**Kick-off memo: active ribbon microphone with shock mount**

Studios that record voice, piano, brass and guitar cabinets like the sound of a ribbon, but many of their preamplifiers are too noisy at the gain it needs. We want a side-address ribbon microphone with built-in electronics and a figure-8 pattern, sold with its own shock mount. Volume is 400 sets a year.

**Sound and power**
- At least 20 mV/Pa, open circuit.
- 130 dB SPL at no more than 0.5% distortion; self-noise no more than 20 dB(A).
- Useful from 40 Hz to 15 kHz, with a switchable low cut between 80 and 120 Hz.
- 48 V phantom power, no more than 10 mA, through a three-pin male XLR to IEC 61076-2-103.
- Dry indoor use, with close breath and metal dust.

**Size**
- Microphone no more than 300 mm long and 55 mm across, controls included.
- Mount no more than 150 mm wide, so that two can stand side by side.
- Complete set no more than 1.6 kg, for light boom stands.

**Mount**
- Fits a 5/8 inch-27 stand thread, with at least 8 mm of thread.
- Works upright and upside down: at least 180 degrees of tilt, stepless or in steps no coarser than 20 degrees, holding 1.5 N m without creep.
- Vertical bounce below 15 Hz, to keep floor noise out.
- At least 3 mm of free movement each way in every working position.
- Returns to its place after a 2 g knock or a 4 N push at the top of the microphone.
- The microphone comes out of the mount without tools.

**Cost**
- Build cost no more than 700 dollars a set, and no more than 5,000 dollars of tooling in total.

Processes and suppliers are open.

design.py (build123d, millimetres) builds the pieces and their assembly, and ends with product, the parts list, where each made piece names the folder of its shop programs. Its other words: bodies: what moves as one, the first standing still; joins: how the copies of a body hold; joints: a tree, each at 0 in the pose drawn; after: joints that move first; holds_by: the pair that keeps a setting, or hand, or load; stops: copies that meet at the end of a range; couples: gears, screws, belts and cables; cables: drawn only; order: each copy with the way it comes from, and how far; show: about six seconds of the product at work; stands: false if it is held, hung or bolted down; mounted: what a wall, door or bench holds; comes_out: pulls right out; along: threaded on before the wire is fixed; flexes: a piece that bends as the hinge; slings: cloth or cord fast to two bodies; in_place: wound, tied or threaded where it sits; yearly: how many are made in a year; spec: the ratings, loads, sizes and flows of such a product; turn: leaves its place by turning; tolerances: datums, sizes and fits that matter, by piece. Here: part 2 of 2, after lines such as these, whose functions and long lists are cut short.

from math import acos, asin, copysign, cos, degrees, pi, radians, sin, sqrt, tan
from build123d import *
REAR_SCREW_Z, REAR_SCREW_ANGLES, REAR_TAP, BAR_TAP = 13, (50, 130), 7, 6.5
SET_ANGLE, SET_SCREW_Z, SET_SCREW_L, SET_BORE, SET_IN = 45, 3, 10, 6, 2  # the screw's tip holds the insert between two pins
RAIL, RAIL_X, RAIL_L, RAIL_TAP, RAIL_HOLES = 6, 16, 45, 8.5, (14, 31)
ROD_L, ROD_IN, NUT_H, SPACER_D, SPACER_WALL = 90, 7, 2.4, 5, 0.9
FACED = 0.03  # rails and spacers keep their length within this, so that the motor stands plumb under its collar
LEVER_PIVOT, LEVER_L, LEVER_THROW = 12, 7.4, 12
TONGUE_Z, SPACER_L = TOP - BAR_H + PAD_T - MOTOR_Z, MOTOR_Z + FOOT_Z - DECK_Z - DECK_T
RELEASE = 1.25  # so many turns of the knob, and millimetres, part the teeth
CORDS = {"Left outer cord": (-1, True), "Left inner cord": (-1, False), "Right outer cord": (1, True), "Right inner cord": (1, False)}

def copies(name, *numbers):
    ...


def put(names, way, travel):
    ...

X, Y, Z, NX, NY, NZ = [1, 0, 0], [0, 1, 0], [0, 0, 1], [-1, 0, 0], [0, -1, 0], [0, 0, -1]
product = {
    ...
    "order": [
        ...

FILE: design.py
        *[{"put": [f"{name}-1"], "in_place": "tied"} for name in reversed(CORDS)],  # closed into loops first, then stretched into the slits
        *[{"put": [f"Cord sleeve-{k + 1}"], "along": f"{name}-1"} for k, name in enumerate(CORDS)],

        {"group": "microphone", "steps": [
            {"put": ["Base-1"]}, put(["XLR insert-1", *copies("XLR pin", 1, 2, 3)], NZ, 35),
            put(["Insert screw, thread lock-1"], [cos(radians(SET_ANGLE)), sin(radians(SET_ANGLE)), 0], 20),
            put(copies("Rail", 1, 2), Z, 10), put(copies("Rail screw", 1, 2), NZ, 45),
            {"group": "amplifier", "steps": [
                {"put": ["Circuit board-1"]}, put(["Low-cut switch-1", "Switch lever-1"], NY, 10), put(["Output transformer-1"], Y, 10)]},
            put(["@amplifier"], Z, 60), put(copies("Board screw", 1, 2, 3, 4), NY, 15),
            {"group": "deck", "steps": [{"put": ["Deck-1"]}, put(["Input transformer-1"], Z, 10), put(copies("Transformer screw", 1, 2), NZ, 10)]},
            put(["@deck"], Z, 10), put(copies("Support rod", 1, 2), Z, 50), put(copies("Spacer", 1, 2), Z, 90),
            {"group": "motor", "steps": [
                {"put": ["Motor frame-1"]}, put(copies("Magnet", 1, 2), NY, 10),
                put(copies("Carrier", 1, 2), Y, 10), put(copies("Terminal", 1, 2), NY, 10), put(copies("Carrier screw, thread lock", 3, 4), Y, 10),
                put(["Ribbon-1"], NY, 10), put(copies("Clamp", 1, 2), NY, 10), put(copies("Clamp screw", 1, 2, 3, 4), NY, 10),
                put(copies("Carrier screw, thread lock", 1, 2), Y, 10),  # the lower carrier is slid until the ribbon rings at 20 Hz, then locked
                put(["Motor screen-1"], NY, 10), put(["Motor screen-2"], Y, 10)]},
            put(["@motor"], Z, 20), {"put": copies("Lock nut", 1, 2), "path": [[0, 0, 4.3], [0, -15, 0]]},
            {"group": "housing", "steps": [
                {"put": ["Body-1"]},
                {"group": "cap", "steps": [{"put": ["Top bar-1"]}, put(["Motor pad-1"], NZ, 10)]},
                put(["@cap"], Z, 15), put(["Bar screw-1"], X, 12), put(["Bar screw-2"], NX, 12),
                # the grilles come up the bore until they seat under the bar
                {"group": "rear", "steps": [{"put": ["Grille-1"]}, put(["Inner mesh-1"], NY, 15)]}, put(["@rear"], NZ, 235),
                {"group": "front", "steps": [{"put": ["Grille-2"]}, put(["Inner mesh-2"], Y, 15)]}, put(["@front"], NZ, 235)]},
            put(["@housing"], Z, 240),
            *[put([f"Body screw-{k + 1}"], [cos(radians(a)), sin(radians(a)), 0], 12) for k, a in enumerate(REAR_SCREW_ANGLES)]]},
        put(["@microphone"], Z, 130),
    ],
    "show": [
        {"move": {"low cut": 2 * LEVER_THROW}, "seconds": 0.5},
        {"move": {"sway": -3}, "seconds": 0.3}, {"move": {"sway": 2}, "seconds": 0.3}, {"move": {"sway": 0}, "seconds": 0.3},
        {"move": {"clamp": 360 * RELEASE}, "seconds": 0.6}, {"move": {"tilt.slide": -RELEASE}, "seconds": 0.2},
        {"move": {"tilt.turn": 15}, "seconds": 0.6}, {"move": {"tilt.turn": -45}, "seconds": 1.2}, {"move": {"tilt.turn": 0}, "seconds": 0.8},
        {"move": {"tilt.slide": 0}, "seconds": 0.2}, {"move": {"clamp": 0}, "seconds": 0.5}, {"move": {"ring": 1800}, "seconds": 1.2},
    ],
    "tolerances": {
        "Rail": {"datums": [[RAIL / 3, 0, 0], [0, -RAIL / 2, RAIL_L / 2], [-RAIL / 2, 0, RAIL_L / 2]],
                 "features": [{"at": [RAIL / 3, 0, RAIL_L], "place": FACED}]},
        "Spacer": {"datums": [[(SPACER_D - SPACER_WALL) / 2, 0, 0]], "features": [{"at": [(SPACER_D - SPACER_WALL) / 2, 0, SPACER_L], "place": FACED}]},
    },
    "stands": False,
    "mounted": ["Stand socket-1"],
    "spec": {"volts": 48, "watts": 0.22, "grams": 1360, "mates": [["Stand socket-1", "5/8-27"]]},
}
